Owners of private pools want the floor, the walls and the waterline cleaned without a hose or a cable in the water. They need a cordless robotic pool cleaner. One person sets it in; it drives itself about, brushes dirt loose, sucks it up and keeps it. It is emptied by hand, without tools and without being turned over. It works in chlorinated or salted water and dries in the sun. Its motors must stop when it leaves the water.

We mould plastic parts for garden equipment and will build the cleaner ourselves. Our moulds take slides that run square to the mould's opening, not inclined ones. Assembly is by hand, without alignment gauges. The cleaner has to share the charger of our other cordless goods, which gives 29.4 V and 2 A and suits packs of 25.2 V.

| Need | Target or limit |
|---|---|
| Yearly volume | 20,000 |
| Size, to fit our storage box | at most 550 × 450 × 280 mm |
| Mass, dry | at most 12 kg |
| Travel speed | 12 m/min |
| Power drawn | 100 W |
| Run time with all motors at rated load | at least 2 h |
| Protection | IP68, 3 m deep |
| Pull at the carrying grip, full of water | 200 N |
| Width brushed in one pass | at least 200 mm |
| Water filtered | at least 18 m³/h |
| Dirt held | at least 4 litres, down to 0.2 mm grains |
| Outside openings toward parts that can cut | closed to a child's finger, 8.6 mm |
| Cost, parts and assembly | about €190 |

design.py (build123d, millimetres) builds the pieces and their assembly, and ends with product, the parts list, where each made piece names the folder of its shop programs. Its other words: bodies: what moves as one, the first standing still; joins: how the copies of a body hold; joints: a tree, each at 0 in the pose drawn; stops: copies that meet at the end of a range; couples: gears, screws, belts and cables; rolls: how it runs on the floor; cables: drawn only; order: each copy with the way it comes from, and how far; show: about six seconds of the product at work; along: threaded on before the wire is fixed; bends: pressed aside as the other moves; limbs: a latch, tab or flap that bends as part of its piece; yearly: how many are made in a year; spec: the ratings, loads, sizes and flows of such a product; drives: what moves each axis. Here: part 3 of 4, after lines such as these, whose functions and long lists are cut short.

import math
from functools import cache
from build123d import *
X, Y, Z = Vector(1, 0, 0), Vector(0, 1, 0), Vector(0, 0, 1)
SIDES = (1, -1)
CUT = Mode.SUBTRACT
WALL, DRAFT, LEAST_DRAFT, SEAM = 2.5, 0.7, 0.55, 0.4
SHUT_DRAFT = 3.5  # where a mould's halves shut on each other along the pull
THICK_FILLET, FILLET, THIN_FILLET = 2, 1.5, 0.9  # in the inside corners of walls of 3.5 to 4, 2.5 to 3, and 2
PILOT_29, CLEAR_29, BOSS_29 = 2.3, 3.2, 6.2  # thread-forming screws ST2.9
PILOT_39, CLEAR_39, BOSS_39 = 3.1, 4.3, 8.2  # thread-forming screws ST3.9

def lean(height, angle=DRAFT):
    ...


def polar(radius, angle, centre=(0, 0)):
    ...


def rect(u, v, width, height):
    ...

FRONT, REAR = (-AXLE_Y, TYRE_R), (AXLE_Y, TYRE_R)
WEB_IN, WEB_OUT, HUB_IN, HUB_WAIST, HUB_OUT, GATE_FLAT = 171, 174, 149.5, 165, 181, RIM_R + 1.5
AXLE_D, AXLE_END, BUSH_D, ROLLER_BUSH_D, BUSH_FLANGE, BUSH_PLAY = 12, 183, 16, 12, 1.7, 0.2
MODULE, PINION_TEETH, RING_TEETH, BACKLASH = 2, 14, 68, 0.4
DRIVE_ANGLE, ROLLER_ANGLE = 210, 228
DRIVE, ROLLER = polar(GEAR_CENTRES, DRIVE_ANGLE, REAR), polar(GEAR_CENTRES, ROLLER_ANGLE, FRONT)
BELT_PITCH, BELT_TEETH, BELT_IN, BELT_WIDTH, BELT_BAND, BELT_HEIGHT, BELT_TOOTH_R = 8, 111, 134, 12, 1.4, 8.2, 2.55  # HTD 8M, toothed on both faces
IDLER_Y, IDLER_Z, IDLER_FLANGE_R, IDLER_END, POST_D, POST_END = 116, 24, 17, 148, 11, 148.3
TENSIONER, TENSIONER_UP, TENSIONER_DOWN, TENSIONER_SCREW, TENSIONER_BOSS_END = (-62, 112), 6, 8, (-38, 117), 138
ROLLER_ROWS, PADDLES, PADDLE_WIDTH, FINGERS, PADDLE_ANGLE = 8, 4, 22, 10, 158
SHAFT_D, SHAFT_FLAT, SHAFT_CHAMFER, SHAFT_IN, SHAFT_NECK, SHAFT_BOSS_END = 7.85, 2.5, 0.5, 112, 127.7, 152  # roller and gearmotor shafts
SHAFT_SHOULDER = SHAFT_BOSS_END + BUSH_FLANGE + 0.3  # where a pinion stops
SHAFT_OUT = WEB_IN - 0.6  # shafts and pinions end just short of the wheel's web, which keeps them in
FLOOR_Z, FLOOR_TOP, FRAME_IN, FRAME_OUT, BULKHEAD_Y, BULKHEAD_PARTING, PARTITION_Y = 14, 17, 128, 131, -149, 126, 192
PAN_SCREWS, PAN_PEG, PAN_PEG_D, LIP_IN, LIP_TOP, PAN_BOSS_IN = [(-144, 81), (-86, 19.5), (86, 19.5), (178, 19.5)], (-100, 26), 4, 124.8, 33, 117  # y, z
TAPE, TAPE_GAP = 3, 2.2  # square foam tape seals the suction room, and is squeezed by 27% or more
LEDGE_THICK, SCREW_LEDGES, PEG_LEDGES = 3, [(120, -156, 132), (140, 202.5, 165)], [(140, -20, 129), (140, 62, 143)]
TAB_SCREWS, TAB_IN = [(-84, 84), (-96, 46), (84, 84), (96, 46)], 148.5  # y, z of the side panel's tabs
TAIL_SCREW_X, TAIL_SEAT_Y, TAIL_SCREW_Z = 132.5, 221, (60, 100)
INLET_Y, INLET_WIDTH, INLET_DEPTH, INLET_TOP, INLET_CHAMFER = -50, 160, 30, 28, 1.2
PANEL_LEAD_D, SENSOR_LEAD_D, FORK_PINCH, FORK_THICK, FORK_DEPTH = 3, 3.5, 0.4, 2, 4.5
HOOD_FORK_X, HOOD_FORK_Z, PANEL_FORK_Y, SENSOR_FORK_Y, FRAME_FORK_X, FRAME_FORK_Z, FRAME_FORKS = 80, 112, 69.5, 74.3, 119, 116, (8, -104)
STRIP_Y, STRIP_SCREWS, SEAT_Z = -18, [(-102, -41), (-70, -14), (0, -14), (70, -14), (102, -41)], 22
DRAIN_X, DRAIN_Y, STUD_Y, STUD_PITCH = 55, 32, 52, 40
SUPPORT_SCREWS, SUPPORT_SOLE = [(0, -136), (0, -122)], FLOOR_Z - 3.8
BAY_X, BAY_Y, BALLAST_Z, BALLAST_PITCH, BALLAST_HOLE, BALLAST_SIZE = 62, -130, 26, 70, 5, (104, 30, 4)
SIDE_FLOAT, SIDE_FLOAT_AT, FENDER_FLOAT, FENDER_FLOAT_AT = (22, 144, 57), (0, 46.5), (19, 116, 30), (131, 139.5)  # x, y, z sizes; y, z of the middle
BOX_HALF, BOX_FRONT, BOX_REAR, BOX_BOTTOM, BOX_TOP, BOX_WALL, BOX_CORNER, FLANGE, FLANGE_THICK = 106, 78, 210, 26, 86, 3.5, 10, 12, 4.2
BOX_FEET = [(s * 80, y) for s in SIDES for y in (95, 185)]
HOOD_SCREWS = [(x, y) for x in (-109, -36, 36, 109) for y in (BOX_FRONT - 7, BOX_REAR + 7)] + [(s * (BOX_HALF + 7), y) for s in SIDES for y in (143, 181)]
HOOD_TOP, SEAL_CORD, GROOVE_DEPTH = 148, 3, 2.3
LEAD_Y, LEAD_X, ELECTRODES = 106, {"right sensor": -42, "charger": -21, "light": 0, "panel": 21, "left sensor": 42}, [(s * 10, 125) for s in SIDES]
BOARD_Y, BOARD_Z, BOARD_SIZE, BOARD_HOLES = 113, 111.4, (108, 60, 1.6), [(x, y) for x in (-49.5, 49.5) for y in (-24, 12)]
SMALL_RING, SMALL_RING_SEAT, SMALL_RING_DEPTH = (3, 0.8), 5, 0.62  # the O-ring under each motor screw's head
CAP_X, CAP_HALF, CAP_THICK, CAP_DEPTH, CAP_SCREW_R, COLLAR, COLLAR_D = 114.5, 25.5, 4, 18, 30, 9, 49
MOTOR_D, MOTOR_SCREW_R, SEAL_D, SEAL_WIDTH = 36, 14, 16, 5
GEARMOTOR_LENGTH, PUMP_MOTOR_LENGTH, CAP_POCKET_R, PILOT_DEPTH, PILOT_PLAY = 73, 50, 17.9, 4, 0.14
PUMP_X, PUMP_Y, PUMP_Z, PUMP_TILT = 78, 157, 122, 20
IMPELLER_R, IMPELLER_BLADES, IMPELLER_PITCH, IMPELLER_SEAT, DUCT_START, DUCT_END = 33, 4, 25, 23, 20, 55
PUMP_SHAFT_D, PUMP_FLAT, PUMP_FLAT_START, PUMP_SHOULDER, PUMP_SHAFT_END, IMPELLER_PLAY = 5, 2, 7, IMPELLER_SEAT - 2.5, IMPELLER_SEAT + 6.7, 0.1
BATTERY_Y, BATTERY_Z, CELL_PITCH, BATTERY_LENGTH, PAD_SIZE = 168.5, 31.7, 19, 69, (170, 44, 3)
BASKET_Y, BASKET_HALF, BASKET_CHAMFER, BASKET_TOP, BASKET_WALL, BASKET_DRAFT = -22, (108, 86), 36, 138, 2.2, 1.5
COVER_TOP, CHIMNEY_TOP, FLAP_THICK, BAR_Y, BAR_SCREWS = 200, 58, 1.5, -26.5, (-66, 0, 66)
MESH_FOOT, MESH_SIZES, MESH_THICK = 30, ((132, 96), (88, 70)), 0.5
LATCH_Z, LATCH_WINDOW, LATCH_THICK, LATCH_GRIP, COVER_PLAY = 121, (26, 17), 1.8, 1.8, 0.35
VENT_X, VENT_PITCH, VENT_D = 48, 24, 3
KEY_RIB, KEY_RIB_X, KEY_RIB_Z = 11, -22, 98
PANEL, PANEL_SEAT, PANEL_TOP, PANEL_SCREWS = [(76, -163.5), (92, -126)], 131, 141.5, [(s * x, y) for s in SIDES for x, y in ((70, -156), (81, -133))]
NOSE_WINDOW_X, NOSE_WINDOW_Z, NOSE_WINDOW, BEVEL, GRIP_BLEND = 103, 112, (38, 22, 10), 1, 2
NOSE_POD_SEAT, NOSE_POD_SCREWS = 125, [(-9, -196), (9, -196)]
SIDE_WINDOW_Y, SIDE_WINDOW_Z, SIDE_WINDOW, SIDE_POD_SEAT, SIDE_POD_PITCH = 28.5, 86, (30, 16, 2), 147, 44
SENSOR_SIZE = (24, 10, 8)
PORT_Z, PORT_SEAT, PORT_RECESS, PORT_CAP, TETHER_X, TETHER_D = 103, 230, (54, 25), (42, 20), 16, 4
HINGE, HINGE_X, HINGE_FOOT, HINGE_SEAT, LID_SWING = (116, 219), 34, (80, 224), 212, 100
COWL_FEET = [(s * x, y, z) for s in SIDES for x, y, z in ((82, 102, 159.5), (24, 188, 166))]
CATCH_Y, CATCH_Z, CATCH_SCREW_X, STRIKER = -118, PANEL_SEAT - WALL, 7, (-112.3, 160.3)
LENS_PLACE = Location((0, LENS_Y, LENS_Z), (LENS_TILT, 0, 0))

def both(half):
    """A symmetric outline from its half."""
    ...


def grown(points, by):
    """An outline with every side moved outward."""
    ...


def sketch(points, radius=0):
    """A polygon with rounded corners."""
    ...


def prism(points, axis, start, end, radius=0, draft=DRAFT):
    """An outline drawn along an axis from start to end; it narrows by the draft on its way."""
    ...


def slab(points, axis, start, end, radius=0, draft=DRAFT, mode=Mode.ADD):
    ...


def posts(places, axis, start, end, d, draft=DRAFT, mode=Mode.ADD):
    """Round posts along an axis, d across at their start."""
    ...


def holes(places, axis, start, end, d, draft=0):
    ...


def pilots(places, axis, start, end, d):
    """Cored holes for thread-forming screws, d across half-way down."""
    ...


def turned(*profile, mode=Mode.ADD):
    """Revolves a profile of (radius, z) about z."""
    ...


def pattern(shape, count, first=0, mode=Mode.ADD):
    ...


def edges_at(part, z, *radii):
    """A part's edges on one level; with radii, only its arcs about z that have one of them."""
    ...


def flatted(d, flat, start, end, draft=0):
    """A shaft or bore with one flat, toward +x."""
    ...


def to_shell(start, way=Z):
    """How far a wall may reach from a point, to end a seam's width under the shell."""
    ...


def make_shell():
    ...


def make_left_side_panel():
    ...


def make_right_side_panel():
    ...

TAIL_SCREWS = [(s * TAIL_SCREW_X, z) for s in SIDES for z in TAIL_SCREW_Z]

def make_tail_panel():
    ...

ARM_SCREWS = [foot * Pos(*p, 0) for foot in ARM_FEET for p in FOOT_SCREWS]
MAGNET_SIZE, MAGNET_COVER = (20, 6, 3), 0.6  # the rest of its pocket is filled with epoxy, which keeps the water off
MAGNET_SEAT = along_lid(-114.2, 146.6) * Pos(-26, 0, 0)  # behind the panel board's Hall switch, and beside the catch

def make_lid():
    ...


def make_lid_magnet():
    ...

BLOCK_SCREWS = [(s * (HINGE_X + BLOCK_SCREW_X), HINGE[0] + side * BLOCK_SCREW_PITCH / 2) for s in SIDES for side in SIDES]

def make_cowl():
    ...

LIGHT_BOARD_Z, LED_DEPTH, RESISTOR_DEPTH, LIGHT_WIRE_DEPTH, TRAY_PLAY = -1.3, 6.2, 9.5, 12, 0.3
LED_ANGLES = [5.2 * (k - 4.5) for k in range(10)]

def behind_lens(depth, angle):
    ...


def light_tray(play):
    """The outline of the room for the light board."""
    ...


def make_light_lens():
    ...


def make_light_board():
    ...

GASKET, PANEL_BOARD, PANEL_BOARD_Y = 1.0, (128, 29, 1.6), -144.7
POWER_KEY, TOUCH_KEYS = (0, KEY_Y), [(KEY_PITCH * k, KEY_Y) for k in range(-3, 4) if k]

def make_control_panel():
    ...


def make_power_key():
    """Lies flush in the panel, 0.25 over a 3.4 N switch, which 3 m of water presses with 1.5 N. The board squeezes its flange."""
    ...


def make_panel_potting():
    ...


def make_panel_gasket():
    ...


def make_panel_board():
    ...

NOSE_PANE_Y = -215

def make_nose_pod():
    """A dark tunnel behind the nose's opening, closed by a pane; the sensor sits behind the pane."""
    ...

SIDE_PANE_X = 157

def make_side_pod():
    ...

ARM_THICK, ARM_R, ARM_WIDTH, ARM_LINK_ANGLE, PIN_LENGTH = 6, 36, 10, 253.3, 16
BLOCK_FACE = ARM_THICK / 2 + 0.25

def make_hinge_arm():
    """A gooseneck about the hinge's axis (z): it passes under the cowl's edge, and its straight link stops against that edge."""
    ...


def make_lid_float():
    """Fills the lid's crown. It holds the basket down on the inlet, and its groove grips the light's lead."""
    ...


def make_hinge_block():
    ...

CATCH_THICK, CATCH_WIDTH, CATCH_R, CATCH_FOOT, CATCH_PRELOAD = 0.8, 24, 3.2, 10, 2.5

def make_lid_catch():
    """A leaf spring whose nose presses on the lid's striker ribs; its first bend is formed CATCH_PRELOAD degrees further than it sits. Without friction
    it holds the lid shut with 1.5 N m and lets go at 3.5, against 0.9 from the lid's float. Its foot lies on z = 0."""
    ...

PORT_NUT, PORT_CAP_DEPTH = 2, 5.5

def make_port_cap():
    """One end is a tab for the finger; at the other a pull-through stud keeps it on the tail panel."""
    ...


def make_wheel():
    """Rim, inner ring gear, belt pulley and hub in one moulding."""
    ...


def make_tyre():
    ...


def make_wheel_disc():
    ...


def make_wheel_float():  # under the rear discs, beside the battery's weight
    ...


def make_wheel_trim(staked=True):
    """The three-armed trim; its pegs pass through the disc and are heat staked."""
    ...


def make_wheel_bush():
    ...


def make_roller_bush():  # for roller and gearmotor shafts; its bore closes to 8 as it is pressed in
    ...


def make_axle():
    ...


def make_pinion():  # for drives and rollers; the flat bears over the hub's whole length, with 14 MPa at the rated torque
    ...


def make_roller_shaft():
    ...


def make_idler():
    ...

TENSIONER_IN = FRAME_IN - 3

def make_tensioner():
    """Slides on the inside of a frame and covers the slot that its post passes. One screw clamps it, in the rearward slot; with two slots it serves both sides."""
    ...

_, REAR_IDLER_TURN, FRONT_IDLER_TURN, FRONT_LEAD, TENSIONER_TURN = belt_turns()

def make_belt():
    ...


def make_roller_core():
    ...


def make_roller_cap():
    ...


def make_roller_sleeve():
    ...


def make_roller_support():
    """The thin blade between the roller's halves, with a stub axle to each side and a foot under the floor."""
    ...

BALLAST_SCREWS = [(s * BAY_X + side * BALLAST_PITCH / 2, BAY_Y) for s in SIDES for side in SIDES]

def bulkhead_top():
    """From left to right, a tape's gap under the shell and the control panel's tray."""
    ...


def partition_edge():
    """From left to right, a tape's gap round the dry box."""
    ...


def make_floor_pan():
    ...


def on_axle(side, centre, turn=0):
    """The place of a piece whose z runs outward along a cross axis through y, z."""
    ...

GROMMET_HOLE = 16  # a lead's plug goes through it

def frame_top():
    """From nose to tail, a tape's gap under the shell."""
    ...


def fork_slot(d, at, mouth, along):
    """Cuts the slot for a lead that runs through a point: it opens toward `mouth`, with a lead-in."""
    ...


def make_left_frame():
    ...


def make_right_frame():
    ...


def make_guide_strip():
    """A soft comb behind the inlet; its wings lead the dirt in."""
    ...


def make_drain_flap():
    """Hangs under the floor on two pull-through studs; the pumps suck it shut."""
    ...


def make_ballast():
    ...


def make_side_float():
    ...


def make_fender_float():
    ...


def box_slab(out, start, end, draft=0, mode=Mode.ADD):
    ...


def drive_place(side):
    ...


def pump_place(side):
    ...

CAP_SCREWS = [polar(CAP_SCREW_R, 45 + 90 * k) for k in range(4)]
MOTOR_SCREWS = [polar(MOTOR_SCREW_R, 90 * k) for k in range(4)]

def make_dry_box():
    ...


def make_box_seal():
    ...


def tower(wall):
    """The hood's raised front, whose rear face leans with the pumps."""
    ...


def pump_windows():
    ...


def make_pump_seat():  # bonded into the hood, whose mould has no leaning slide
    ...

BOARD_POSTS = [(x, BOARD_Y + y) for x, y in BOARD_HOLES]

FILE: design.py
def make_hood():
    shelf, board_top = BOX_TOP + FLANGE_THICK, BOARD_Z + BOARD_SIZE[2]
    with BuildPart() as hood:
        add(tower(0))
        box_slab(FLANGE, BOX_TOP, shelf, 1)
        fillet(hood.faces().filter_by(Plane.XY).sort_by(Axis.Z)[1].inner_wires()[0].edges(), THICK_FILLET)
        for s in SIDES:
            slab(rect(s * HOOD_FORK_X, BOX_FRONT - 4.8, FORK_THICK + 0.4, FLANGE + 2), Z, shelf, HOOD_FORK_Z + FORK_DEPTH, draft=LEAST_DRAFT)
            fork_slot(SENSOR_LEAD_D, (s * HOOD_FORK_X, SENSOR_FORK_Y, HOOD_FORK_Z), Z, X)
        fork_slot(PANEL_LEAD_D, (HOOD_FORK_X, PANEL_FORK_Y, HOOD_FORK_Z), Z, X)
        add(tower(BOX_WALL), mode=CUT)
        add(pump_windows(), mode=CUT)
        posts(HOOD_SCREWS, Z, shelf, BOX_TOP + 11, BOSS_39)
        pilots(HOOD_SCREWS, Z, BOX_TOP, BOX_TOP + 11, PILOT_39)
        # The main board hangs on four posts, cored from outside
        posts(BOARD_POSTS, Z, HOOD_TOP - 1, board_top + 9, 11.5)
        posts(BOARD_POSTS, Z, board_top + 9, board_top, BOSS_29 + 0.2)
        holes(BOARD_POSTS, Z, HOOD_TOP, board_top + 12, 6.5, DRAFT)
        pilots(BOARD_POSTS, Z, board_top, board_top + 8.7, PILOT_29)
        holes([(x, LEAD_Y) for x in LEAD_X.values()], Z, HOOD_TOP, HOOD_TOP - BOX_WALL, 8.2)
        posts(ELECTRODES, Z, HOOD_TOP - 1, HOOD_TOP - 8, 8)
        holes(ELECTRODES, Z, HOOD_TOP, HOOD_TOP - 8, ELECTRODE_D + 0.15)  # the electrodes are set in epoxy, which seals them
    return hood.part


ELECTRODE_D, ELECTRODE_LENGTH = 3, 12
ELECTRODE_PROFILE = [(0, -ELECTRODE_LENGTH), (ELECTRODE_D / 2 - 0.3, -ELECTRODE_LENGTH), (ELECTRODE_D / 2, 0.6 - ELECTRODE_LENGTH), (ELECTRODE_D / 2, 0), (3, 0), (3, 0.8), (2.6, 1.2), (0, 1.2)]


def make_electrode():
    with BuildPart() as pin:
        turned(*ELECTRODE_PROFILE)
    return pin.part


def make_main_board():
    with BuildPart() as board:
        slab(rect(0, 0, *BOARD_SIZE[:2]), Z, 0, BOARD_SIZE[2], 2, 0)
        holes(BOARD_HOLES, Z, 0, BOARD_SIZE[2], CLEAR_29)
    return board.part


CAP_FLOOR, BEARING_SEAT, CAP_RING = 3 - CAP_DEPTH, 7, (43, 2)
SCREW_RING_FLOOR = CAP_FLOOR - SMALL_RING_DEPTH
SEAL_GAP = 1  # keeps the inner seal's back off the bearing's turning ring
SEAL_STOP = BEARING_SEAT - CAP_DEPTH + SEAL_GAP + 2 * SEAL_WIDTH
REAM_DEPTH = CAP_DEPTH + SEAL_STOP - 0.5  # the outer seal's chamfered edge lies in the rest


def make_motor_cap(reamed=True):
    """Carries a motor, its bearing and two lip seals with waterproof grease between them, and closes the box over an O-ring. z = 0 lies on the collar."""
    bore, ring, nose = SEAL_D / 2, sum(CAP_RING) / 2, SEAL_STOP + 2
    with BuildPart() as cap:
        slab(rect(0, 0, 2 * CAP_HALF, 2 * CAP_HALF), Z, 0, CAP_THICK, 4.3, 1)
        posts([(0, 0)], Z, 0, -CAP_DEPTH, 40)
        turned((0, CAP_THICK), (CAP_POCKET_R, CAP_THICK), (CAP_POCKET_R - lean(CAP_THICK - CAP_FLOOR), CAP_FLOOR), (bore + 2.35, CAP_FLOOR), (bore + 2.14, nose), (0, nose), mode=CUT)
        turned((0, -CAP_DEPTH), (bore + 0.5, -CAP_DEPTH), (bore - 0.05, 0.55 - CAP_DEPTH), (bore - 0.22, SEAL_STOP), (4.8, SEAL_STOP), (4.8, nose), (0, nose), mode=CUT)
        if reamed:
            holes([(0, 0)], Z, -CAP_DEPTH, REAM_DEPTH - CAP_DEPTH, SEAL_D)  # H7, for the bearing and for both seals (ISO 6194-1)
        turned((ring - 1.35, 0), (ring + 1.35, 0), (ring + 1.35, 1.5), (ring - 1.35, 1.5), mode=CUT)
        holes(CAP_SCREWS, Z, 0, CAP_THICK, CLEAR_29)
        holes(MOTOR_SCREWS, Z, -CAP_DEPTH, CAP_FLOOR, 3.2)
        holes(MOTOR_SCREWS, Z, CAP_FLOOR, SCREW_RING_FLOOR, SMALL_RING_SEAT)  # for an O-ring under each head
    return cap.part


DUCT_FOOT, DUCT_BORE, DUCT_R = CAP_THICK + WALL, IMPELLER_R + 1, IMPELLER_R + 3.4


DUCTS, DUCT_SILL, DUCT_GROMMET, DUCT_BACK = [(s * PUMP_X, 0) for s in SIDES], 39.1, (0, 26), DUCT_START + FRAME_OUT - FRAME_IN
DUCT_GATE_X = 20


@cache
def duct_outline():
    """A tape's gap from shell, frames and hood."""
    place, half = pump_place(0), FRAME_IN - TAPE_GAP
    xs = [half * k / 10 for k in range(11)]
    top = [(x, TAPE_GAP - SEAM - min(to_shell((place * Pos(x, 0, z)).position, -place.y_axis.direction) for z in (DUCT_START, DUCT_BACK))) for x in xs]
    return both([*top, (half, DUCT_SILL)])


def make_pump_duct():
    """Both pumps' rings in one wall, which closes the body from frame to frame and from hood to shell: the pumps draw through the inlet and the basket,
    but for about a tenth that leaks in round lid and cowl. Its z runs along the pumps, its y down the wall."""
    inner, outer = DUCT_BORE, DUCT_R
    with BuildPart() as ring:
        turned((inner, DUCT_START), (outer, DUCT_START), (outer - lean(DUCT_END - DUCT_START, LEAST_DRAFT), DUCT_END), (inner + lean(DUCT_END - DUCT_START, LEAST_DRAFT), DUCT_END))
        with BuildPart(mode=Mode.PRIVATE) as leg:
            turned((24, CAP_THICK), (outer - lean(DUCT_START - CAP_THICK, SHUT_DRAFT), CAP_THICK), (outer, DUCT_START),
                   (inner, DUCT_START), (inner - lean(DUCT_START - DUCT_FOOT, SHUT_DRAFT), DUCT_FOOT), (24, DUCT_FOOT))
            slab(rect(32, 0, 20, 12), Z, DUCT_START, CAP_THICK, mode=Mode.INTERSECT)
        pattern(leg.part, 4, 45)
        holes(CAP_SCREWS, Z, CAP_THICK, DUCT_FOOT, CLEAR_29 + 0.3)
    with BuildPart() as duct:
        slab(duct_outline(), Z, DUCT_START, DUCT_BACK, draft=0)
        holes(DUCTS, Z, DUCT_START, DUCT_BACK, inner + outer)
        holes([DUCT_GROMMET], Z, DUCT_START, DUCT_BACK, GROMMET_HOLE)  # for the charging lead
        slab(rect(DUCT_GATE_X, DUCT_SILL - 1.5, 9, 3), Z, DUCT_START, DUCT_START - WALL)  # a lug takes the gate, beside the tape
        add([ring.part.moved(Pos(*p, 0)) for p in DUCTS])
        fillet([edge for edge in edges_at(duct, DUCT_BACK) if edge.geom_type == GeomType.CIRCLE and edge.radius > inner], FILLET)
    return duct.part


BLADE_Z, BLADE_THICK, BLADE_EDGE, HUB_R, HUB_TOP = 29, 2.2, 0.8, 8.5, 38


def blade(margin=0, rise=0, belly=BLADE_THICK - BLADE_EDGE):
    """The underside of one propeller blade: a helicoid that widens toward its tip, with a belly that runs out at both edges. A margin moves its edges and its tip outward."""
    rows = []
    for r in (HUB_R - 1.5 + (IMPELLER_R + margin - HUB_R + 1.5) * k / 6 for k in range(7)):
        sweep_back, half = 0.45 * (r - HUB_R), 32 - 0.4 * (r - HUB_R) + math.degrees(margin / r)
        rows.append([(*polar(r, half * u + sweep_back), BLADE_Z + rise + IMPELLER_PITCH * half * u / 360 + belly * u * u) for u in (k / 3 for k in range(-3, 4))])
    return Face.make_surface_from_array_of_points(rows, min_deg=3)


def blade_top():
    """The face that pushes the water."""
    return blade(rise=BLADE_THICK, belly=0)


def between(*levels):
    """The solid from face to face, with ruled sides."""
    sides = [Face.make_surface_from_curves(a, b) for upper, lower in zip(levels, levels[1:]) for a, b in zip(upper.edges(), lower.edges())]
    return Solid(Shell([levels[0], *sides, levels[-1]]))


def impeller_hub():
    """A shoulder in its bore takes the thrust on the shaft's step, and the lock nut holds it there."""
    foot, bore, flat = PUMP_FLAT_START + 0.5, PUMP_SHAFT_D + IMPELLER_PLAY, PUMP_FLAT + IMPELLER_PLAY / 2
    flare = lean(PUMP_SHOULDER - foot, LEAST_DRAFT)
    with BuildPart() as hub:
        turned((0, foot), (4.8, foot), (5, IMPELLER_SEAT - 4), (HUB_R - 0.1, IMPELLER_SEAT - 3), (HUB_R, IMPELLER_SEAT), (HUB_R - 0.16, HUB_TOP), (0, HUB_TOP))
        holes([(0, 0)], Z, HUB_TOP, IMPELLER_SEAT, 12.6, DRAFT)
        add([flatted(bore + 2 * flare, flat + flare, foot, PUMP_SHOULDER, LEAST_DRAFT), flatted(4.3, flat, PUMP_SHOULDER, IMPELLER_SEAT, LEAST_DRAFT)], mode=CUT)
        chamfer(hub.faces().sort_by(Axis.Z)[0].inner_wires()[0].edges(), 0.5)
    return hub.part


def make_impeller():
    with BuildPart() as impeller:
        add(impeller_hub())
        pattern(between(blade_top(), blade()), IMPELLER_BLADES)
    return impeller.part


def make_battery_pad():
    with BuildPart() as pad:
        slab(rect(0, 0, *PAD_SIZE[:2]), Z, 0, PAD_SIZE[2], 3, 0)
    return pad.part


# ---------------------------------------------------------------- filter basket

def octagon(inset):
    (x, y), c = BASKET_HALF, BASKET_CHAMFER
    return grown(both([(x - c, BASKET_Y - y), (x, BASKET_Y - y + c), (x, BASKET_Y + y - c), (x - c, BASKET_Y + y)]), -inset)

def basket_wall(k):
    """A frame on the inside of wall k (front, left, rear, right) at the mesh's middle: y runs up the wall, z points outward."""
    middle = MESH_FOOT + MESH_SIZES[k % 2][1] / 2
    reach = BASKET_HALF[1 - k % 2] - BASKET_WALL - lean(BASKET_TOP - middle, BASKET_DRAFT)
    return Pos(0, BASKET_Y, middle) * Rot(0, 0, 90 * k) * Pos(0, -reach, 0) * Rot(90 + BASKET_DRAFT, 0, 0)


def mesh(size):
    """It is heat-welded to the inside of the wall and its bars, against which the flow presses it."""
    with BuildPart() as cloth:
        slab(rect(0, 0, *size), Z, 0, MESH_THICK, 3, 0)
    return cloth.part


def make_wide_mesh():
    return mesh(MESH_SIZES[0])


def make_narrow_mesh():
    return mesh(MESH_SIZES[1])


def basket_windows(k):
    columns, rows = ((3, 2), (2, 1))[k % 2]
    width, height = ((size - 4) / count for size, count in zip(MESH_SIZES[k % 2], (columns, rows)))
    return [prism(rect(width * (i - (columns - 1) / 2), height * (j - (rows - 1) / 2), width - 5, height - 5), Z, -0.2, 4, 3, -5).moved(basket_wall(k))
            for i in range(columns) for j in range(rows)]


def latch_windows():
    width, height = LATCH_WINDOW
    return [prism(rect(BASKET_Y, LATCH_Z + 0.2 - height / 2, width, height), X, s * (BASKET_HALF[0] - 4), s * (BASKET_HALF[0] + 1), 1, 0) for s in SIDES]


@cache
def basket_room():
    return prism(octagon(BASKET_WALL), Z, BASKET_TOP, SEAT_Z + BASKET_WALL, 8, BASKET_DRAFT)


def make_basket():
    floor, screws = SEAT_Z + BASKET_WALL, [(x, BAR_Y) for x in BAR_SCREWS]
    with BuildPart() as basket:
        slab(octagon(0), Z, BASKET_TOP, SEAT_Z, 8 + BASKET_WALL, BASKET_DRAFT)
        add(basket_room(), mode=CUT)
        # The chimney slips over the pan's collar and carries the flap
        slab(rect(0, INLET_Y, INLET_WIDTH + 10.4, INLET_DEPTH + 10.4), Z, floor, CHIMNEY_TOP, 9)
        posts(screws, Z, floor, CHIMNEY_TOP, BOSS_29 + 0.6)
        add([prism(rect(x, BAR_Y - 3, 3, 3), Z, floor, CHIMNEY_TOP) for x in BAR_SCREWS])
        slab(rect(0, INLET_Y, INLET_WIDTH + 6, INLET_DEPTH + 6), Z, SEAT_Z, CHIMNEY_TOP, 7, mode=CUT)
        chamfer(basket.faces().sort_by(Axis.Z)[0].inner_wires()[0].edges(), INLET_CHAMFER)
        # A key on the rear wall: turned round, the basket lands on the deck with it, 45 too high
        rear = BASKET_Y + BASKET_HALF[1]
        with BuildPart():
            slab([(rear - 1.6, KEY_RIB_Z), (rear + KEY_RIB - 2, KEY_RIB_Z + 0.2), (rear + KEY_RIB, KEY_RIB_Z + 2), (rear + KEY_RIB, 126), (rear - 1, 134)], X, -30, -14, draft=0)
            slab(rect(KEY_RIB_X, 115, 2.4, 50), Y, rear - 2, rear + KEY_RIB, mode=Mode.INTERSECT)
        pilots(screws, Z, CHIMNEY_TOP, CHIMNEY_TOP - 9, PILOT_29)
        holes(screws, Z, SEAT_Z, CHIMNEY_TOP - 11, 3.4, DRAFT)
        for k, (width, height) in enumerate(MESH_SIZES * 2):  # each mesh stands on a ledge
            add(prism(rect(0, -height / 2 - 3.5, width - 8, 7), Z, 1, -2 * MESH_THICK, draft=0).moved(basket_wall(k)))
        add([window for k in range(4) for window in basket_windows(k)] + latch_windows(), mode=CUT)
    return basket.part


def basket_inside(z):
    return BASKET_HALF[0] - BASKET_WALL - lean(BASKET_TOP - z, BASKET_DRAFT)


def cover_notches():
    rim = BASKET_TOP + BASKET_WALL
    inner = basket_inside(LATCH_Z) - COVER_PLAY - lean(rim - LATCH_Z, SHUT_DRAFT)
    return [prism(rect(s * (inner + 2.8), BASKET_Y, 5.6, LATCH_WINDOW[0] + 6.5), Z, rim, LATCH_Z, draft=SHUT_DRAFT) for s in SIDES]


def cover_latch():
    """A tongue that shuts the basket's window from inside. Its button stands in the window and carries the basket; 12 N of a fingertip frees it."""
    width, height = LATCH_WINDOW
    sill, tip = LATCH_Z - height + 1, LATCH_Z - height - 2.5
    face, button = basket_inside(LATCH_Z) - COVER_PLAY, basket_inside(LATCH_Z) + LATCH_GRIP
    back = face - LATCH_THICK
    with BuildPart() as latch:
        slab([(back - lean(BASKET_TOP - LATCH_Z, SHUT_DRAFT), BASKET_TOP), (back, LATCH_Z), (back + lean(LATCH_Z - tip), tip),
              (basket_inside(tip) - COVER_PLAY, tip), (face, LATCH_Z), (face, BASKET_TOP)], Y, -20, 20, draft=0)
        slab(rect(face, 0, 20, width + 3.4), Z, BASKET_TOP, tip, mode=Mode.INTERSECT)
        with BuildPart():
            slab([(face - 1, LATCH_Z), (face - 1, sill), (basket_inside(sill) - COVER_PLAY, sill), (button - 0.2, sill + 7), (button, LATCH_Z)], Y, -20, 20, draft=0)
            slab(rect(face, 0, 20, width - 2), Z, LATCH_Z, tip, mode=Mode.INTERSECT)
    return latch.part


def make_basket_cover():
    """A hood that latches into the basket, with two finger wells to lift both by. Its vents let the air out as the robot sinks."""
    rim, slope = BASKET_TOP + BASKET_WALL, 25
    wells = [rect(0, BASKET_Y + s * 16, 70, 26) for s in SIDES]
    with BuildPart() as cover:
        slab(octagon(0), Z, BASKET_TOP, rim, 8 + BASKET_WALL, 0)
        loft([Plane.XY.offset(z) * sketch(octagon(5 + lean(z - rim, slope)), 8) for z in (rim, COVER_TOP)], ruled=True)
        loft([Plane.XY.offset(z) * sketch(octagon(7.4 + lean(z - rim, slope)), 6) for z in (BASKET_TOP, COVER_TOP - BASKET_WALL)], ruled=True, mode=CUT)
        add([prism(grown(well, BASKET_WALL), Z, COVER_TOP, COVER_TOP - 22, 8, 3) for well in wells])
        add([prism(well, Z, COVER_TOP, COVER_TOP - 22 + BASKET_WALL, 6, 3) for well in wells], mode=CUT)
        with BuildPart():  # spigot
            slab(octagon(BASKET_WALL + COVER_PLAY), Z, BASKET_TOP, BASKET_TOP - 3, 7.7, BASKET_DRAFT)
            slab(octagon(BASKET_WALL + 2.15), Z, BASKET_TOP, BASKET_TOP - 3, 6, 0, CUT)
            slab(rect(0, BASKET_Y, 240, LATCH_WINDOW[0] + 9), Z, BASKET_TOP, BASKET_TOP - 3, draft=0, mode=CUT)
        holes([(s * VENT_X, BASKET_Y + k * VENT_PITCH) for s in SIDES for k in (-1, 0, 1)], Z, COVER_TOP - BASKET_WALL, COVER_TOP, VENT_D)
        add([cover_latch().moved(Pos(0, BASKET_Y, 0) * Rot(0, 0, turn)) for turn in (0, 180)])
        # Lips beside each latch keep the basket's rim from bowing off it
        for s in SIDES:
            for y in (BASKET_Y - 25, BASKET_Y + 25):
                lip = BASKET_HALF[0] + COVER_PLAY + BASKET_WALL / 2
                slab(rect(s * (lip - 1), y, BASKET_WALL + 2, 16), Z, BASKET_TOP, rim, draft=0)
                slab(rect(s * lip, y, BASKET_WALL, 16), Z, BASKET_TOP, BASKET_TOP - 6, draft=3)
        add(cover_notches(), mode=CUT)
    return cover.part


FLAP_FRONT, FLAP_HINGE, FLAP_RIB, FLAP_RIB_PITCH = INLET_Y - INLET_DEPTH / 2 - 7, BAR_Y - 7.5, 5, 15


def make_inlet_flap():
    """Bends beside its bar. The ribs span the chimney, so that the water in a full basket sags it by less than 2."""
    top = FLAP_THICK + FLAP_RIB
    with BuildPart() as flap:
        slab(both([(INLET_WIDTH / 2 + 5, FLAP_FRONT), (INLET_WIDTH / 2 + 5, BAR_Y + 5.5)]), Z, 0, FLAP_THICK, 5, 0)
        with BuildPart(mode=Mode.PRIVATE) as rib:
            slab([(FLAP_FRONT + 1, FLAP_THICK), (FLAP_HINGE - 1, FLAP_THICK), (FLAP_HINGE - 6, top), (FLAP_FRONT + 4, top)], X, -2, 2, draft=0)
            slab(rect(0, INLET_Y, 2.4, 60), Z, FLAP_THICK, top, draft=3, mode=Mode.INTERSECT)
        add([rib.part.moved(Pos(FLAP_RIB_PITCH * (k + 0.5), 0, 0)) for k in range(-5, 5)])
        holes([(x, BAR_Y) for x in BAR_SCREWS], Z, 0, FLAP_THICK, CLEAR_29)
    return flap.part


def make_flap_bar():
    with BuildPart() as bar:
        slab(rect(0, 0, INLET_WIDTH + 6, 9), Z, 0, BASKET_WALL, 3, 0)
        slab(rect(0, 3.8, INLET_WIDTH - 4, 1.4), Z, BASKET_WALL, BASKET_WALL + 3, draft=2)
        holes([(x, 0) for x in BAR_SCREWS], Z, 0, BASKET_WALL, CLEAR_29)
    return bar.part


# ---------------------------------------------------------------- bought parts

def revolved(*profile):
    with BuildPart() as part:
        turned(*profile)
    return part.part


def ring(bore, outside, width):
    return revolved((bore / 2, 0), (outside / 2, 0), (outside / 2, width), (bore / 2, width))


def pan_head(d, length, head_d, head, tip, tip_d):
    with BuildPart() as screw:
        turned((0, -length), (tip_d / 2, -length), (d / 2, tip - length), (d / 2, 0), (head_d / 2, 0), (head_d / 2, 0.55 * head), (0.33 * head_d, head), (0, head))
        for size in ((0.55 * head_d, 0.22 * d), (0.22 * d, 0.55 * head_d)):
            slab(rect(0, 0, *size), Z, head, 0.45 * head, draft=0, mode=CUT)
    return screw.part


def make_tapping_screw(d, length):
    return pan_head(d, length, 1.9 * d, 0.83 * d, 0.8 * d, 0.2 * d)


def make_motor_screw():  # its flange bears on 18 mm2 round the O-ring's pocket
    with BuildPart() as screw:
        turned((0, -8), (1.15, -8), (1.5, -7.64), (1.5, 0), (3.45, 0), (3.45, 0.7), (2.6, 0.7), (1.4, 1.65), (0, 1.65))
        slab([polar(1.15, 60 * k) for k in range(6)], Z, 1.65, 0.6, draft=0, mode=CUT)
    return screw.part


def make_axle_screw():
    with BuildPart() as screw:
        turned((0, -12), (2.3, -12), (3, -11.3), (3, 0), (5.25, 0), (5.25, 0.5), (4.4, 2), (2.4, 3.3), (0, 3.3))
        slab([polar(2.3, 60 * k) for k in range(6)], Z, 3.3, 1.2, draft=0, mode=CUT)
    return screw.part


def make_nut(d, flats, height):
    with BuildPart() as nut:
        slab([polar(flats / math.sqrt(3), 60 * k) for k in range(6)], Z, 0, height, draft=0)
        holes([(0, 0)], Z, 0, height, d)
    return nut.part


def make_hinge_pin():
    return revolved((0, 0), (1.6, 0), (2, 0.4), (2, PIN_LENGTH - 0.4), (1.6, PIN_LENGTH), (0, PIN_LENGTH))


def make_lip_seal(shaft):
    r, outer = shaft / 2, SEAL_D / 2
    return revolved((r, 0), (outer, 0), (outer, SEAL_WIDTH), (outer - 1.2, SEAL_WIDTH), (outer - 1.2, 1.5), (r + 1.4, 1.5), (r + 1.4, 4.2), (r, 4.2))


def make_o_ring(bore, cord):
    with BuildPart() as o_ring:
        Torus((bore + cord) / 2, cord / 2)
    return o_ring.part


PLUG_Z, PLUG_ARM, SOCKET_FLANGE, SOCKET_NOSE, SOCKET_TAIL = 16.5, 22, 3.5, 9, 10


def make_lead_socket():
    """The flange, with its O-ring, stands on z = 0."""
    with BuildPart() as socket:
        posts([(0, 0)], Z, -SOCKET_TAIL, SOCKET_NOSE, 8, 0)
        slab([polar(13 / math.sqrt(3), 60 * k) for k in range(6)], Z, 0, SOCKET_FLANGE, draft=0)
    return socket.part


def make_lead_plug():
    with BuildPart() as plug:
        turned((4, SOCKET_FLANGE), (5, SOCKET_FLANGE), (5, 11), (4.4, 11), (4.4, PLUG_Z + 3.5), (3.5, PLUG_Z + 4.4), (0, PLUG_Z + 4.4), (0, SOCKET_NOSE + 1), (4, SOCKET_NOSE + 1))
        posts([(0, PLUG_Z)], Y, 0, -PLUG_ARM, 8, 3)
    return plug.part


def tape(line, side, axis, start):
    """Foam tape along an edge, to its left (side 1) or right (-1)."""
    points = [Vector(*p) for p in line]
    ways = [(b - a).normalized() for a, b in zip(points, points[1:])]
    moved = [p + Z.cross(a + b) * (side * TAPE / (1 + a.dot(b))) for p, a, b in zip(points, ways[:1] + ways, ways + ways[-1:])]
    with BuildPart() as strip:
        slab([(p.X, p.Y) for p in points + moved[::-1]], axis, start, start + TAPE, draft=0)
    return strip.part


def make_frame_seal():
    return tape(frame_top(), 1, X, 0)


def make_bulkhead_seal():
    return tape(bulkhead_top(), -1, Y, BULKHEAD_Y - TAPE / 2)


def make_partition_seal():
    return tape([(x, min(z, BOX_TOP - FLANGE_THICK - THICK_FILLET)) for x, z in partition_edge()], -1, Y, PARTITION_Y - TAPE / 2)  # ends at the fillet under the box's flange


def make_duct_seal():
    with BuildPart() as strip:
        slab(grown(duct_outline(), TAPE), Z, DUCT_START, DUCT_BACK, draft=0)
        slab(duct_outline(), Z, DUCT_START, DUCT_BACK, draft=0, mode=CUT)
    return strip.part


def make_grommet():
    r, thick = GROMMET_HOLE / 2, FRAME_OUT - FRAME_IN
    return revolved((1.75, -1.5), (r + 0.8, -1.5), (r + 1.5, 0), (r, 0), (r, thick), (r + 2, thick), (r + 2, thick + 1.5), (1.75, thick + 1.5))


def make_charging_port():
    """Goes in from behind with its lead, and takes its nut outside."""
    with BuildPart() as port:
        turned((0, -16), (4.5, -16), (4.5, -11), (6, -11), (6, -WALL - 2), (9, -WALL - 2), (9, -WALL), (6, -WALL), (6, 7), (4.4, 7), (4.4, 2.5), (0, 2.5))
        posts([(s * 1.8, 0) for s in SIDES], Z, 2.5, 6, 1.5, 0)
    return port.part


def make_motor_case(length, shaft, gearhead=0):
    """The face lies on z = 0, with a pilot and four M3 holes."""
    r = MOTOR_D / 2
    with BuildPart() as case:
        waist = [(r, -gearhead), (r - 0.6, -gearhead), (r - 0.6, -gearhead - 3), (r, -gearhead - 3)][::-1] if gearhead else []
        turned((0, -length), (r - 1, -length), (r, 1 - length), *waist, (r, 0), (SEAL_D / 2 - 0.05, 0), (SEAL_D / 2 - 0.05, 2), (6.4, 2), (6.4, 0), (shaft / 2 + 0.03, 0), (shaft / 2 + 0.03, -15), (0, -15))
        holes(MOTOR_SCREWS, Z, 0, -7, 3)
    return case.part


def make_gearmotor_shaft():
    """Ordered long enough to carry the pinion itself; it is 8 across in bearing and seals."""
    face, r = CAP_X - CAP_DEPTH, SHAFT_D / 2
    step, end = CAP_DEPTH + 3, SHAFT_OUT - face
    with BuildPart() as shaft:
        turned((0, -14.95), (4, -14.95), (4, step), (r, step + 1), (r, end - SHAFT_CHAMFER), (r - SHAFT_CHAMFER, end), (0, end))
        slab(rect(SHAFT_FLAT + 2, 0, 4, 10), Z, SHAFT_SHOULDER - face, end, draft=0, mode=CUT)
    return shaft.part


def make_pump_shaft():
    r, step, end = PUMP_SHAFT_D / 2, CAP_DEPTH + PUMP_SHOULDER, CAP_DEPTH + PUMP_SHAFT_END
    with BuildPart() as shaft:
        turned((0, -14.95), (r, -14.95), (r, step), (2, step), (2, end), (0, end))  # M4
        slab(rect(PUMP_FLAT + 2, 0, 4, 10), Z, CAP_DEPTH + PUMP_FLAT_START, step, draft=0, mode=CUT)
    return shaft.part


def make_battery():
    """Twenty-eight 18650 cells in three nested layers, with the protection board in the last place, under shrink wrap."""
    rise, r = CELL_PITCH * math.sqrt(3) / 2, CELL_PITCH / 2
    cells = [(CELL_PITCH * (k - 4.5 + layer % 2 / 2), r + rise * layer) for layer, count in enumerate((10, 9, 9)) for k in range(count)]
    with BuildPart() as pack:
        with BuildSketch(Plane.XZ):
            with Locations(*cells):
                Circle(r - 0.05)
            add(sketch(rect(0, r + rise, 9 * CELL_PITCH + 6, 2 * rise + 10)))
            add(sketch(rect(4.5 * CELL_PITCH, r + 2 * rise, CELL_PITCH - 2, CELL_PITCH - 4), 2))
        extrude(amount=BATTERY_LENGTH / 2, both=True)
    return pack.part


def make_sensor():
    with BuildPart() as sensor:
        slab(rect(0, 0, *SENSOR_SIZE[:2]), Z, 0, -SENSOR_SIZE[2], 1.5, 0)
        holes([(s * 6, 0) for s in SIDES], Z, 0, -0.8, 5)
    return sensor.part


def make_potting():
    with BuildPart() as resin:
        extrude(light_tray(TRAY_PLAY - THIN_FILLET).moved(Pos(0, 0, LIGHT_BOARD_Z + 1)), 3)
        for depth, size in ((LED_DEPTH, (2.6, 1.8)), (RESISTOR_DEPTH, (2.2, 1.4))):  # where the board's parts lie in it
            add([prism(rect(0, 0, *size), Z, 0, 1.1, draft=0).moved(Pos(*behind_lens(depth, a), LIGHT_BOARD_Z + 1) * Rot(0, 0, a)) for a in LED_ANGLES], mode=CUT)
    return resin.part


# ---------------------------------------------------------------- places

def facing(at, way):
    """The place of a screw, washer or seal at a point, with its z along `way`."""
    return Plane(at, z_dir=way).location


def mesh_turn(side, angle, ring_turn):
    """How far a pinion is turned, to stand in mesh at `angle` inside a ring gear."""
    angle = angle if side > 0 else 180 - angle
    return angle + (ring_turn - angle) * RING_TEETH / PINION_TEETH


def roller_turn(side):
    turns = [mesh_turn(side, ROLLER_ANGLE, side * FRONT_LEAD) + 360 * k / PINION_TEETH for k in range(PINION_TEETH)]
    paddle = PADDLE_ANGLE if side > 0 else 180 - PADDLE_ANGLE
    return min(turns, key=lambda turn: abs((turn - paddle + 45) % 90 - 45))


def up(z):
    return Pos(0, 0, z)


def lead_place(name):
    return Pos(LEAD_X[name], LEAD_Y, HOOD_TOP)


SIDE_NAMES = ("left", "right")
WHEELS = [on_axle(s, axle, s * lead) for s in SIDES for axle, lead in ((FRONT, FRONT_LEAD), (REAR, 0))]
IDLERS = [on_axle(s, centre, s * turn) for s in SIDES for centre, turn in (((-IDLER_Y, IDLER_Z), FRONT_IDLER_TURN), ((IDLER_Y, IDLER_Z), REAR_IDLER_TURN))]
IDLERS += [on_axle(s, TENSIONER, s * TENSIONER_TURN) for s in SIDES]
ROLLERS = [on_axle(s, ROLLER, roller_turn(s)) for s in SIDES]
PINIONS = [on_axle(s, DRIVE, mesh_turn(s, DRIVE_ANGLE, 0)) for s in SIDES]
PUMPS = [pump_place(s) for s in SIDES]
CAPS = [*(drive_place(s) for s in SIDES), *PUMPS]
BEARING_Z = 2 - CAP_DEPTH
FLAP_Z = CHIMNEY_TOP + FLAP_THICK
PORT = Plane((0, PORT_SEAT, PORT_Z), x_dir=-X, z_dir=Y).location

if __name__ == "__main__":
    st29, st29_long, st39 = make_tapping_screw(2.9, 9.5), make_tapping_screw(2.9, 13), make_tapping_screw(3.9, 13)
    wheel, tyre, disc, trim, bush, axle, idler = make_wheel(), make_tyre(), make_wheel_disc(), make_wheel_trim(), make_wheel_bush(), make_axle(), make_idler()
    core, cap, sleeve, shaft, roller_bush = make_roller_core(), make_roller_cap(), make_roller_sleeve(), make_roller_shaft(), make_roller_bush()
    pinion, tensioner, belt, motor_cap, impeller = make_pinion(), make_tensioner(), make_belt(), make_motor_cap(), make_impeller()
    nose_pod, side_pod, arm, block, sensor = make_nose_pod(), make_side_pod(), make_hinge_arm(), make_hinge_block(), make_sensor()
    drain_flap, ballast, pad, electrode = make_drain_flap(), make_ballast(), make_battery_pad(), make_electrode()
    wide_mesh, narrow_mesh, o_ring, small_ring, motor_screw = make_wide_mesh(), make_narrow_mesh(), make_o_ring(*CAP_RING), make_o_ring(*SMALL_RING), make_motor_screw()
    assembly = Compound(children=[
        Location() * make_floor_pan(),  # Floor pan-1
        Location() * make_left_frame(),  # Left frame-1
        Location() * make_right_frame(),  # Right frame-1
        *[facing((s * FRAME_OUT, y, z), X * s) * st39 for s in SIDES for y, z in PAN_SCREWS],  # Frame screw
        *[Pos(x, 0, 0) * make_frame_seal() for x in (FRAME_IN, -FRAME_OUT)],  # Frame seal
        Location() * make_bulkhead_seal(),  # Bulkhead seal-1
        Location() * make_partition_seal(),  # Partition seal-1
        *[place * axle for place in WHEELS],  # Axle
        Location() * make_guide_strip(),  # Guide strip-1
        *[facing((*p, FLOOR_Z - 3), -Z) * st29 for p in STRIP_SCREWS],  # Strip screw
        *[Pos(s * DRAIN_X, STUD_Y, FLOOR_Z) * drain_flap for s in SIDES],  # Drain flap
        *[Pos(s * BAY_X, BAY_Y, BALLAST_Z) * ballast for s in SIDES],  # Ballast
        *[Pos(*p, BALLAST_Z + BALLAST_SIZE[2]) * st39 for p in BALLAST_SCREWS],  # Ballast screw
        *[Pos(s * (FRAME_OUT + SIDE_FLOAT[0] / 2), *SIDE_FLOAT_AT) * make_side_float() for s in SIDES],  # Side float
        *[Pos(s * (FRAME_OUT + FENDER_FLOAT[0] / 2), *FENDER_FLOAT_AT) * make_fender_float() for s in SIDES],  # Fender float
        *[on_axle(s, (SIDE_WINDOW_Y, SIDE_WINDOW_Z)) * up(FRAME_IN) * make_grommet() for s in SIDES],  # Grommet
        *[pump_place(0) * Pos(*DUCT_GROMMET, DUCT_START) * make_grommet()],  # Grommet
        # The dry box
        Location() * make_dry_box(),  # Dry box-1
        Location() * make_hood(),  # Hood-1
        *[place * make_pump_seat() for place in PUMPS],  # Pump seat
        up(BOX_TOP - GROOVE_DEPTH / 2) * make_box_seal(),  # Box seal-1
        *[facing((*p, BOX_TOP - FLANGE_THICK), -Z) * st39 for p in HOOD_SCREWS],  # Hood screw
        *[facing((*p, FLOOR_Z), -Z) * st39 for p in BOX_FEET],  # Box screw
        Pos(0, BATTERY_Y, BATTERY_Z) * make_battery(),  # Battery-1
        *[Pos(0, BATTERY_Y + shift, z) * pad for shift, z in ((0, BOX_BOTTOM + BOX_WALL), (10, BOX_TOP - PAD_SIZE[2]))],  # Battery pad
        Pos(0, BOARD_Y, BOARD_Z) * make_main_board(),  # Main board-1
        *[facing((*p, BOARD_Z), -Z) * st29 for p in BOARD_POSTS],  # Board screw
        *[lead_place(f"{side} sensor") * make_lead_socket() for side in SIDE_NAMES],  # Lead socket
        lead_place("charger") * make_lead_socket(),  # Charger socket-1
        lead_place("light") * make_lead_socket(),  # Light socket-1
        lead_place("panel") * make_lead_socket(),  # Panel socket-1
        *[Pos(x, LEAD_Y, HOOD_TOP - BOX_WALL - 4) * make_nut(8, 13, 4) for x in LEAD_X.values()],  # Socket nut
        *[lead_place(f"{side} sensor") * make_lead_plug() for side in SIDE_NAMES],  # Lead plug
        lead_place("charger") * Rot(0, 0, 180) * make_lead_plug(),  # Charger plug-1
        lead_place("light") * make_lead_plug(),  # Light plug-1
        lead_place("panel") * make_lead_plug(),  # Panel plug-1
        *[Pos(*p, HOOD_TOP) * electrode for p in ELECTRODES],  # Electrode
        # Motors: left drive, right drive, left pump, right pump
        *[place * motor_cap for place in CAPS],  # Motor cap
        *[place * up(0.75) * o_ring for place in CAPS],  # Cap O-ring
        *[place * Pos(*p, CAP_THICK if k < 2 else DUCT_FOOT) * st29_long for k, place in enumerate(CAPS) for p in CAP_SCREWS],  # Cap screw
        *[place * Pos(*p, CAP_FLOOR) * motor_screw for place in CAPS for p in MOTOR_SCREWS],  # Motor screw
        *[place * Pos(*p, CAP_FLOOR - SMALL_RING_DEPTH / 2) * small_ring for place in CAPS for p in MOTOR_SCREWS],  # Screw O-ring
        *[place * up(-CAP_DEPTH) * make_motor_case(GEARMOTOR_LENGTH, 8, 33) for place in CAPS[:2]],  # Gearmotor
        *[place * up(CAP_X - CAP_DEPTH) * make_gearmotor_shaft() for place in PINIONS],  # Gearmotor shaft
        *[place * up(BEARING_Z) * ring(10.7, SEAL_D, 5) for place in CAPS[:2]],  # Drive bearing outer ring
        *[place * up(BEARING_Z) * ring(8, 10.6, 5) for place in CAPS[:2]],  # Drive bearing inner ring
        *[place * up(SEAL_STOP - SEAL_WIDTH * k) * make_lip_seal(8) for place in CAPS[:2] for k in (2, 1)],  # Drive seal
        *[place * up(-CAP_DEPTH) * make_motor_case(PUMP_MOTOR_LENGTH, 5) for place in PUMPS],  # Pump motor
        *[place * up(-CAP_DEPTH) * make_pump_shaft() for place in PUMPS],  # Pump motor shaft
        *[place * up(BEARING_Z) * ring(8.6, SEAL_D, 5) for place in PUMPS],  # Pump bearing outer ring
        *[place * up(BEARING_Z) * ring(5, 8.5, 5) for place in PUMPS],  # Pump bearing inner ring
        *[place * up(SEAL_STOP - SEAL_WIDTH * k) * make_lip_seal(5) for place in PUMPS for k in (2, 1)],  # Pump seal
        pump_place(0) * make_pump_duct(),  # Pump duct-1
        pump_place(0) * make_duct_seal(),  # Duct seal-1
        *[place * impeller for place in PUMPS],  # Impeller
        *[place * up(IMPELLER_SEAT) * make_nut(4, 7, 5) for place in PUMPS],  # Impeller nut
        # The basket
        Location() * make_basket(),  # Basket-1
        Location() * make_basket_cover(),  # Basket cover-1
        *[basket_wall(k) * up(-MESH_THICK) * wide_mesh for k in (0, 2)],  # Wide mesh
        *[basket_wall(k) * up(-MESH_THICK) * narrow_mesh for k in (1, 3)],  # Narrow mesh
        up(CHIMNEY_TOP) * make_inlet_flap(),  # Inlet flap-1
        Pos(0, BAR_Y, FLAP_Z) * make_flap_bar(),  # Flap bar-1
        *[Pos(x, BAR_Y, FLAP_Z + BASKET_WALL) * st29 for x in BAR_SCREWS],  # Bar screw
        # The skin
        Location() * make_shell(),  # Shell-1
        *[facing((s * x, y, z - LEDGE_THICK), -Z) * st39 for s in SIDES for x, y, z in SCREW_LEDGES],  # Shell screw
        Location() * make_left_side_panel(),  # Left side panel-1
        Location() * make_right_side_panel(),  # Right side panel-1
        *[facing((s * (TAB_IN + WALL), y, z), X * s) * st29 for s in SIDES for y, z in TAB_SCREWS],  # Side screw
        Location() * make_tail_panel(),  # Tail panel-1
        *[facing((x, TAIL_SEAT_Y + WALL, z), Y) * st39 for x, z in TAIL_SCREWS],  # Tail screw
        PORT * make_charging_port(),  # Charging port-1
        PORT * make_nut(12, 15, PORT_NUT),  # Port nut-1
        PORT * up(PORT_NUT) * make_port_cap(),  # Port cap-1
        Location() * make_control_panel(),  # Control panel-1
        Pos(*POWER_KEY, PANEL_TOP - WALL) * make_power_key(),  # Power key-1
        up(PANEL_SEAT - 0.1) * make_panel_gasket(),  # Panel gasket-1
        Pos(0, PANEL_BOARD_Y, PANEL_TOP - WALL) * Rot(0, 180, 0) * make_panel_board(),  # Panel board-1
        Location() * make_panel_potting(),  # Panel potting-1
        *[facing((*p, PANEL_SEAT - WALL), -Z) * st29 for p in PANEL_SCREWS],  # Panel screw
        *[Pos(s * NOSE_WINDOW_X, 0, NOSE_WINDOW_Z) * nose_pod for s in SIDES],  # Nose pod
        *[on_axle(s, (SIDE_WINDOW_Y, SIDE_WINDOW_Z)) * side_pod for s in SIDES],  # Side pod
        *[Pos(s * NOSE_WINDOW_X, NOSE_PANE_Y + 2, NOSE_WINDOW_Z) * Rot(90, 0, 0) * sensor for s in SIDES],  # Sensor
        *[on_axle(s, (SIDE_WINDOW_Y, SIDE_WINDOW_Z)) * up(SIDE_PANE_X - 2) * sensor for s in SIDES],  # Sensor
        *[facing((s * NOSE_WINDOW_X + x, y, NOSE_POD_SEAT - WALL), -Z) * st29 for s in SIDES for x, y in NOSE_POD_SCREWS],  # Pod screw
        *[facing((s * (SIDE_POD_SEAT - WALL), SIDE_WINDOW_Y + end * SIDE_POD_PITCH / 2, SIDE_WINDOW_Z), -X * s) * st29 for s in SIDES for end in SIDES],  # Pod screw
        Location() * make_cowl(),  # Cowl-1
        *[facing((x, y, z - WALL), -Z) * st39 for x, y, z in COWL_FEET],  # Cowl screw
        Location() * make_lid(),  # Lid-1
        Location() * make_lid_float(),  # Lid float-1
        MAGNET_SEAT * up(MAGNET_COVER) * make_lid_magnet(),  # Lid magnet-1
        LENS_PLACE * make_light_lens(),  # Light lens-1
        LENS_PLACE * up(LIGHT_BOARD_Z) * make_light_board(),  # Light board-1
        LENS_PLACE * make_potting(),  # Potting-1
        *[Pos(s * HINGE_X, 0, 0) * on_axle(1, HINGE) * arm for s in SIDES],  # Hinge arm
        *[place * up(-3) * Rot(180, 0, 0) * st29 for place in ARM_SCREWS],  # Arm screw
        *[on_axle(s, HINGE) * up(HINGE_X) * block for s in SIDES],  # Hinge block
        *[facing((*p, HINGE_SEAT - 3), -Z) * st29 for p in BLOCK_SCREWS],  # Block screw

        *[on_axle(s, HINGE) * up(HINGE_X - BLOCK_FACE) * make_hinge_pin() for s in SIDES],  # Hinge pin
        Pos(0, CATCH_Y, CATCH_Z - CATCH_THICK) * make_lid_catch(),  # Lid catch-1
        *[facing((s * CATCH_SCREW_X, CATCH_Y, CATCH_Z - CATCH_THICK), -Z) * st29 for s in SIDES],  # Catch screw
        # The running gear: left front, left rear, right front, right rear
        *[place * wheel for place in WHEELS],  # Wheel
        *[place * tyre for place in WHEELS],  # Tyre
        *[place * disc for place in WHEELS],  # Wheel disc
        *[place * trim for place in WHEELS],  # Wheel trim
        *[place * up(WEB_OUT) * make_wheel_float() for place in WHEELS[1::2]],  # Wheel float
        *[place * end * bush for place in WHEELS for end in (up(HUB_IN) * Rot(180, 0, 0), up(HUB_OUT))],  # Wheel bush
        *[place * up(AXLE_END) * ring(6.4, 18, 1.6) for place in WHEELS],  # Axle washer
        *[place * up(AXLE_END + 1.6) * make_axle_screw() for place in WHEELS],  # Axle screw
        *[place * pinion for place in PINIONS],  # Drive pinion
        *[Pos(shift, 0, 0) * on_axle(1, (0, 0)) * belt for shift in (0, -2 * BELT_IN - BELT_WIDTH)],  # Belt
        *[place * idler for place in IDLERS],  # Idler
        *[place * up(POST_END) * ring(5.3, 15, 1.2) for place in IDLERS],  # Idler washer
        *[place * up(POST_END + 1.2) * st39 for place in IDLERS],  # Idler screw
        *[Pos(0, *TENSIONER) * Rot(0, 0, turn) * tensioner for turn in (0, 180)],  # Tensioner
        *[facing((s * TENSIONER_IN, *TENSIONER_SCREW), -X * s) * ring(5.3, 15, 1.2) for s in SIDES],  # Tensioner washer
        *[facing((s * (TENSIONER_IN - 1.2), *TENSIONER_SCREW), -X * s) * st39 for s in SIDES],  # Tensioner screw
        Location() * make_roller_support(),  # Roller support-1
        *[facing((*p, SUPPORT_SOLE), -Z) * st39 for p in SUPPORT_SCREWS],  # Support screw
        *[place * core for place in ROLLERS],  # Roller core
        *[place * cap for place in ROLLERS],  # Roller cap
        *[place * sleeve for place in ROLLERS],  # Roller sleeve
        *[place * shaft for place in ROLLERS],  # Roller shaft
        *[place * up(SHAFT_BOSS_END) * roller_bush for place in ROLLERS + PINIONS],  # Roller bush
        *[place * pinion for place in ROLLERS],  # Roller pinion
    ])


# ---------------------------------------------------------------- the product

RED, GLOSS_BLACK, BLACK, WHITE = "#c8102e paint", "#101012 paint", "#1c1c1e plastic", "#e4e4e0 plastic"
ACETAL, STAINLESS = "acetal (POM)", "stainless steel 316"
MADE = {
    "Shell": ("ABS", RED), "Left side panel": ("ABS", RED), "Right side panel": ("ABS", RED), "Tail panel": ("ABS", RED), "Wheel disc": ("ABS", RED),
    "Lid": ("PC-ABS", GLOSS_BLACK), "Cowl": ("PC-ABS", GLOSS_BLACK), "Wheel trim": ("ABS", "#101012 plastic"), "Light lens": ("PC", "#ff6a00 plastic"),
    "Control panel": ("PC", "#18181c translucent plastic"), "Nose pod": ("PC", "#101012 plastic"), "Side pod": ("PC", "#101012 plastic"), "Port cap": ("silicone", "black rubber"),
    "Power key": ("silicone", "#18181c rubber"), "Tensioner": ("PBT-GF30", BLACK),
    "Hinge arm": ("PBT-GF30", BLACK), "Hinge block": ("PBT-GF30", BLACK), "Lid catch": ("stainless spring steel 301", "stainless steel"), "Panel gasket": ("silicone", "black rubber"),
    "Floor pan": ("ABS", BLACK), "Left frame": ("PBT-GF30", BLACK), "Right frame": ("PBT-GF30", BLACK), "Guide strip": ("TPE", "black rubber"), "Drain flap": ("silicone", "black rubber"),
    "Ballast": (STAINLESS, "stainless steel"), "Axle": (STAINLESS, "stainless steel"),
    **{f"{place} float": ("foam", "black foam") for place in ("Side", "Fender", "Wheel", "Lid")},  # closed-cell polypropylene
    "Wheel": ("PBT-GF30", "#3a3a3c plastic"), "Tyre": ("TPE", "#2e2e30 rubber"), "Wheel bush": (ACETAL, WHITE), "Idler": (ACETAL, "#b8b8b8 plastic"), "Drive pinion": (ACETAL, WHITE),
    "Roller core": ("ABS", BLACK), "Roller cap": (ACETAL, BLACK), "Roller sleeve": ("TPE", "#222224 rubber"), "Roller shaft": (STAINLESS, "stainless steel"),
    "Roller bush": (ACETAL, WHITE), "Roller pinion": (ACETAL, WHITE), "Roller support": (ACETAL, BLACK),
    "Dry box": ("PC-ABS V0", "#55585c plastic"), "Hood": ("PC-ABS V0", "#55585c plastic"), "Pump seat": ("PC-ABS V0", "#55585c plastic"),
    "Box seal": ("silicone", "#d06a20 rubber"), "Motor cap": ("PBT-GF30", BLACK),
    "Pump duct": ("ABS", BLACK), "Impeller": ("PP-GF30", "#707478 plastic"), "Electrode": (STAINLESS, "stainless steel"), "Battery pad": ("foam", "black foam"),
    "Main board": ("FR4", "green"), "Panel board": ("FR4", "green"), "Light board": ("FR4", "white"),
    "Basket": ("PP", BLACK), "Basket cover": ("PP", BLACK), "Wide mesh": ("fabric", "white fabric"), "Narrow mesh": ("fabric", "white fabric"),  # woven polypropylene, 150 micron
    "Inlet flap": ("silicone", "#c8c8c8 rubber"), "Flap bar": ("PP", BLACK),
}
A4 = {"material": STAINLESS, "finish": "stainless steel"}
SCREWS = {
    "TAPPING 3.9x13": ["Frame", "Ballast", "Hood", "Box", "Shell", "Tail", "Cowl", "Idler", "Tensioner", "Support"],
    "TAPPING 2.9x9.5": ["Strip", "Board", "Bar", "Side", "Panel", "Pod", "Arm", "Block", "Catch"],
    "TAPPING 2.9x13": ["Cap"],
    "ISO7380 M6x12": ["Axle"],  # with a locking patch on the thread
}
# No plug fits another kind's socket, so the charger can't reach a 3.3 V or 5 V lead.
CODINGS = {"Lead": "3 pins A-coded, 3 A", "Charger": "4 pins A-coded, 3 A", "Panel": "5 pins B-coded, 3 A", "Light": "6 pins A-coded, 1.5 A"}
SOCKET_THREADS = [{"male": True, "d": 8, "pitch": 1, "from": [0, 0, start], "to": [0, 0, end]} for start, end in ((0, -SOCKET_TAIL), (SOCKET_FLANGE, SOCKET_NOSE))]
PLUG_THREADS = [{"male": False, "d": 8, "pitch": 1, "from": [0, 0, SOCKET_FLANGE], "to": [0, 0, SOCKET_NOSE + 1]}]
GEARMOTOR = "geared brushless motor 36 mm 24 V 12 W 27:1 with Hall sensors"
PUMP_MOTOR = "brushless motor 36 mm 24 V 35 W 3000 rpm"
MOTOR_THREADS = [{"male": False, "d": 3, "pitch": 0.5, "from": [*p, 0], "to": [*p, -7]} for p in MOTOR_SCREWS]
BOUGHT = {
    **{f"{use} screw": {"bought": size, **A4} for size, uses in SCREWS.items() for use in uses},
    "Motor screw": {"bought": "flanged button head screw M3 x 8 with a locking patch", **A4, "grams": 0.6,  # ISO 7380-2
                    "threads": [{"male": True, "d": 3, "pitch": 0.5, "from": [0, 0, 0], "to": [0, 0, -8]}]},
    "Axle washer": {"bought": "large washer ISO 7093 6.4 x 18 x 1.6", **A4},
    **{f"{use} washer": {"bought": "large washer ISO 7093 5.3 x 15 x 1.2", **A4} for use in ("Idler", "Tensioner")},
    "Impeller nut": {"bought": "ISO10511 M4", **A4}, "Hinge pin": {"bought": "grooved pin ISO 8741 4 x 16", **A4},
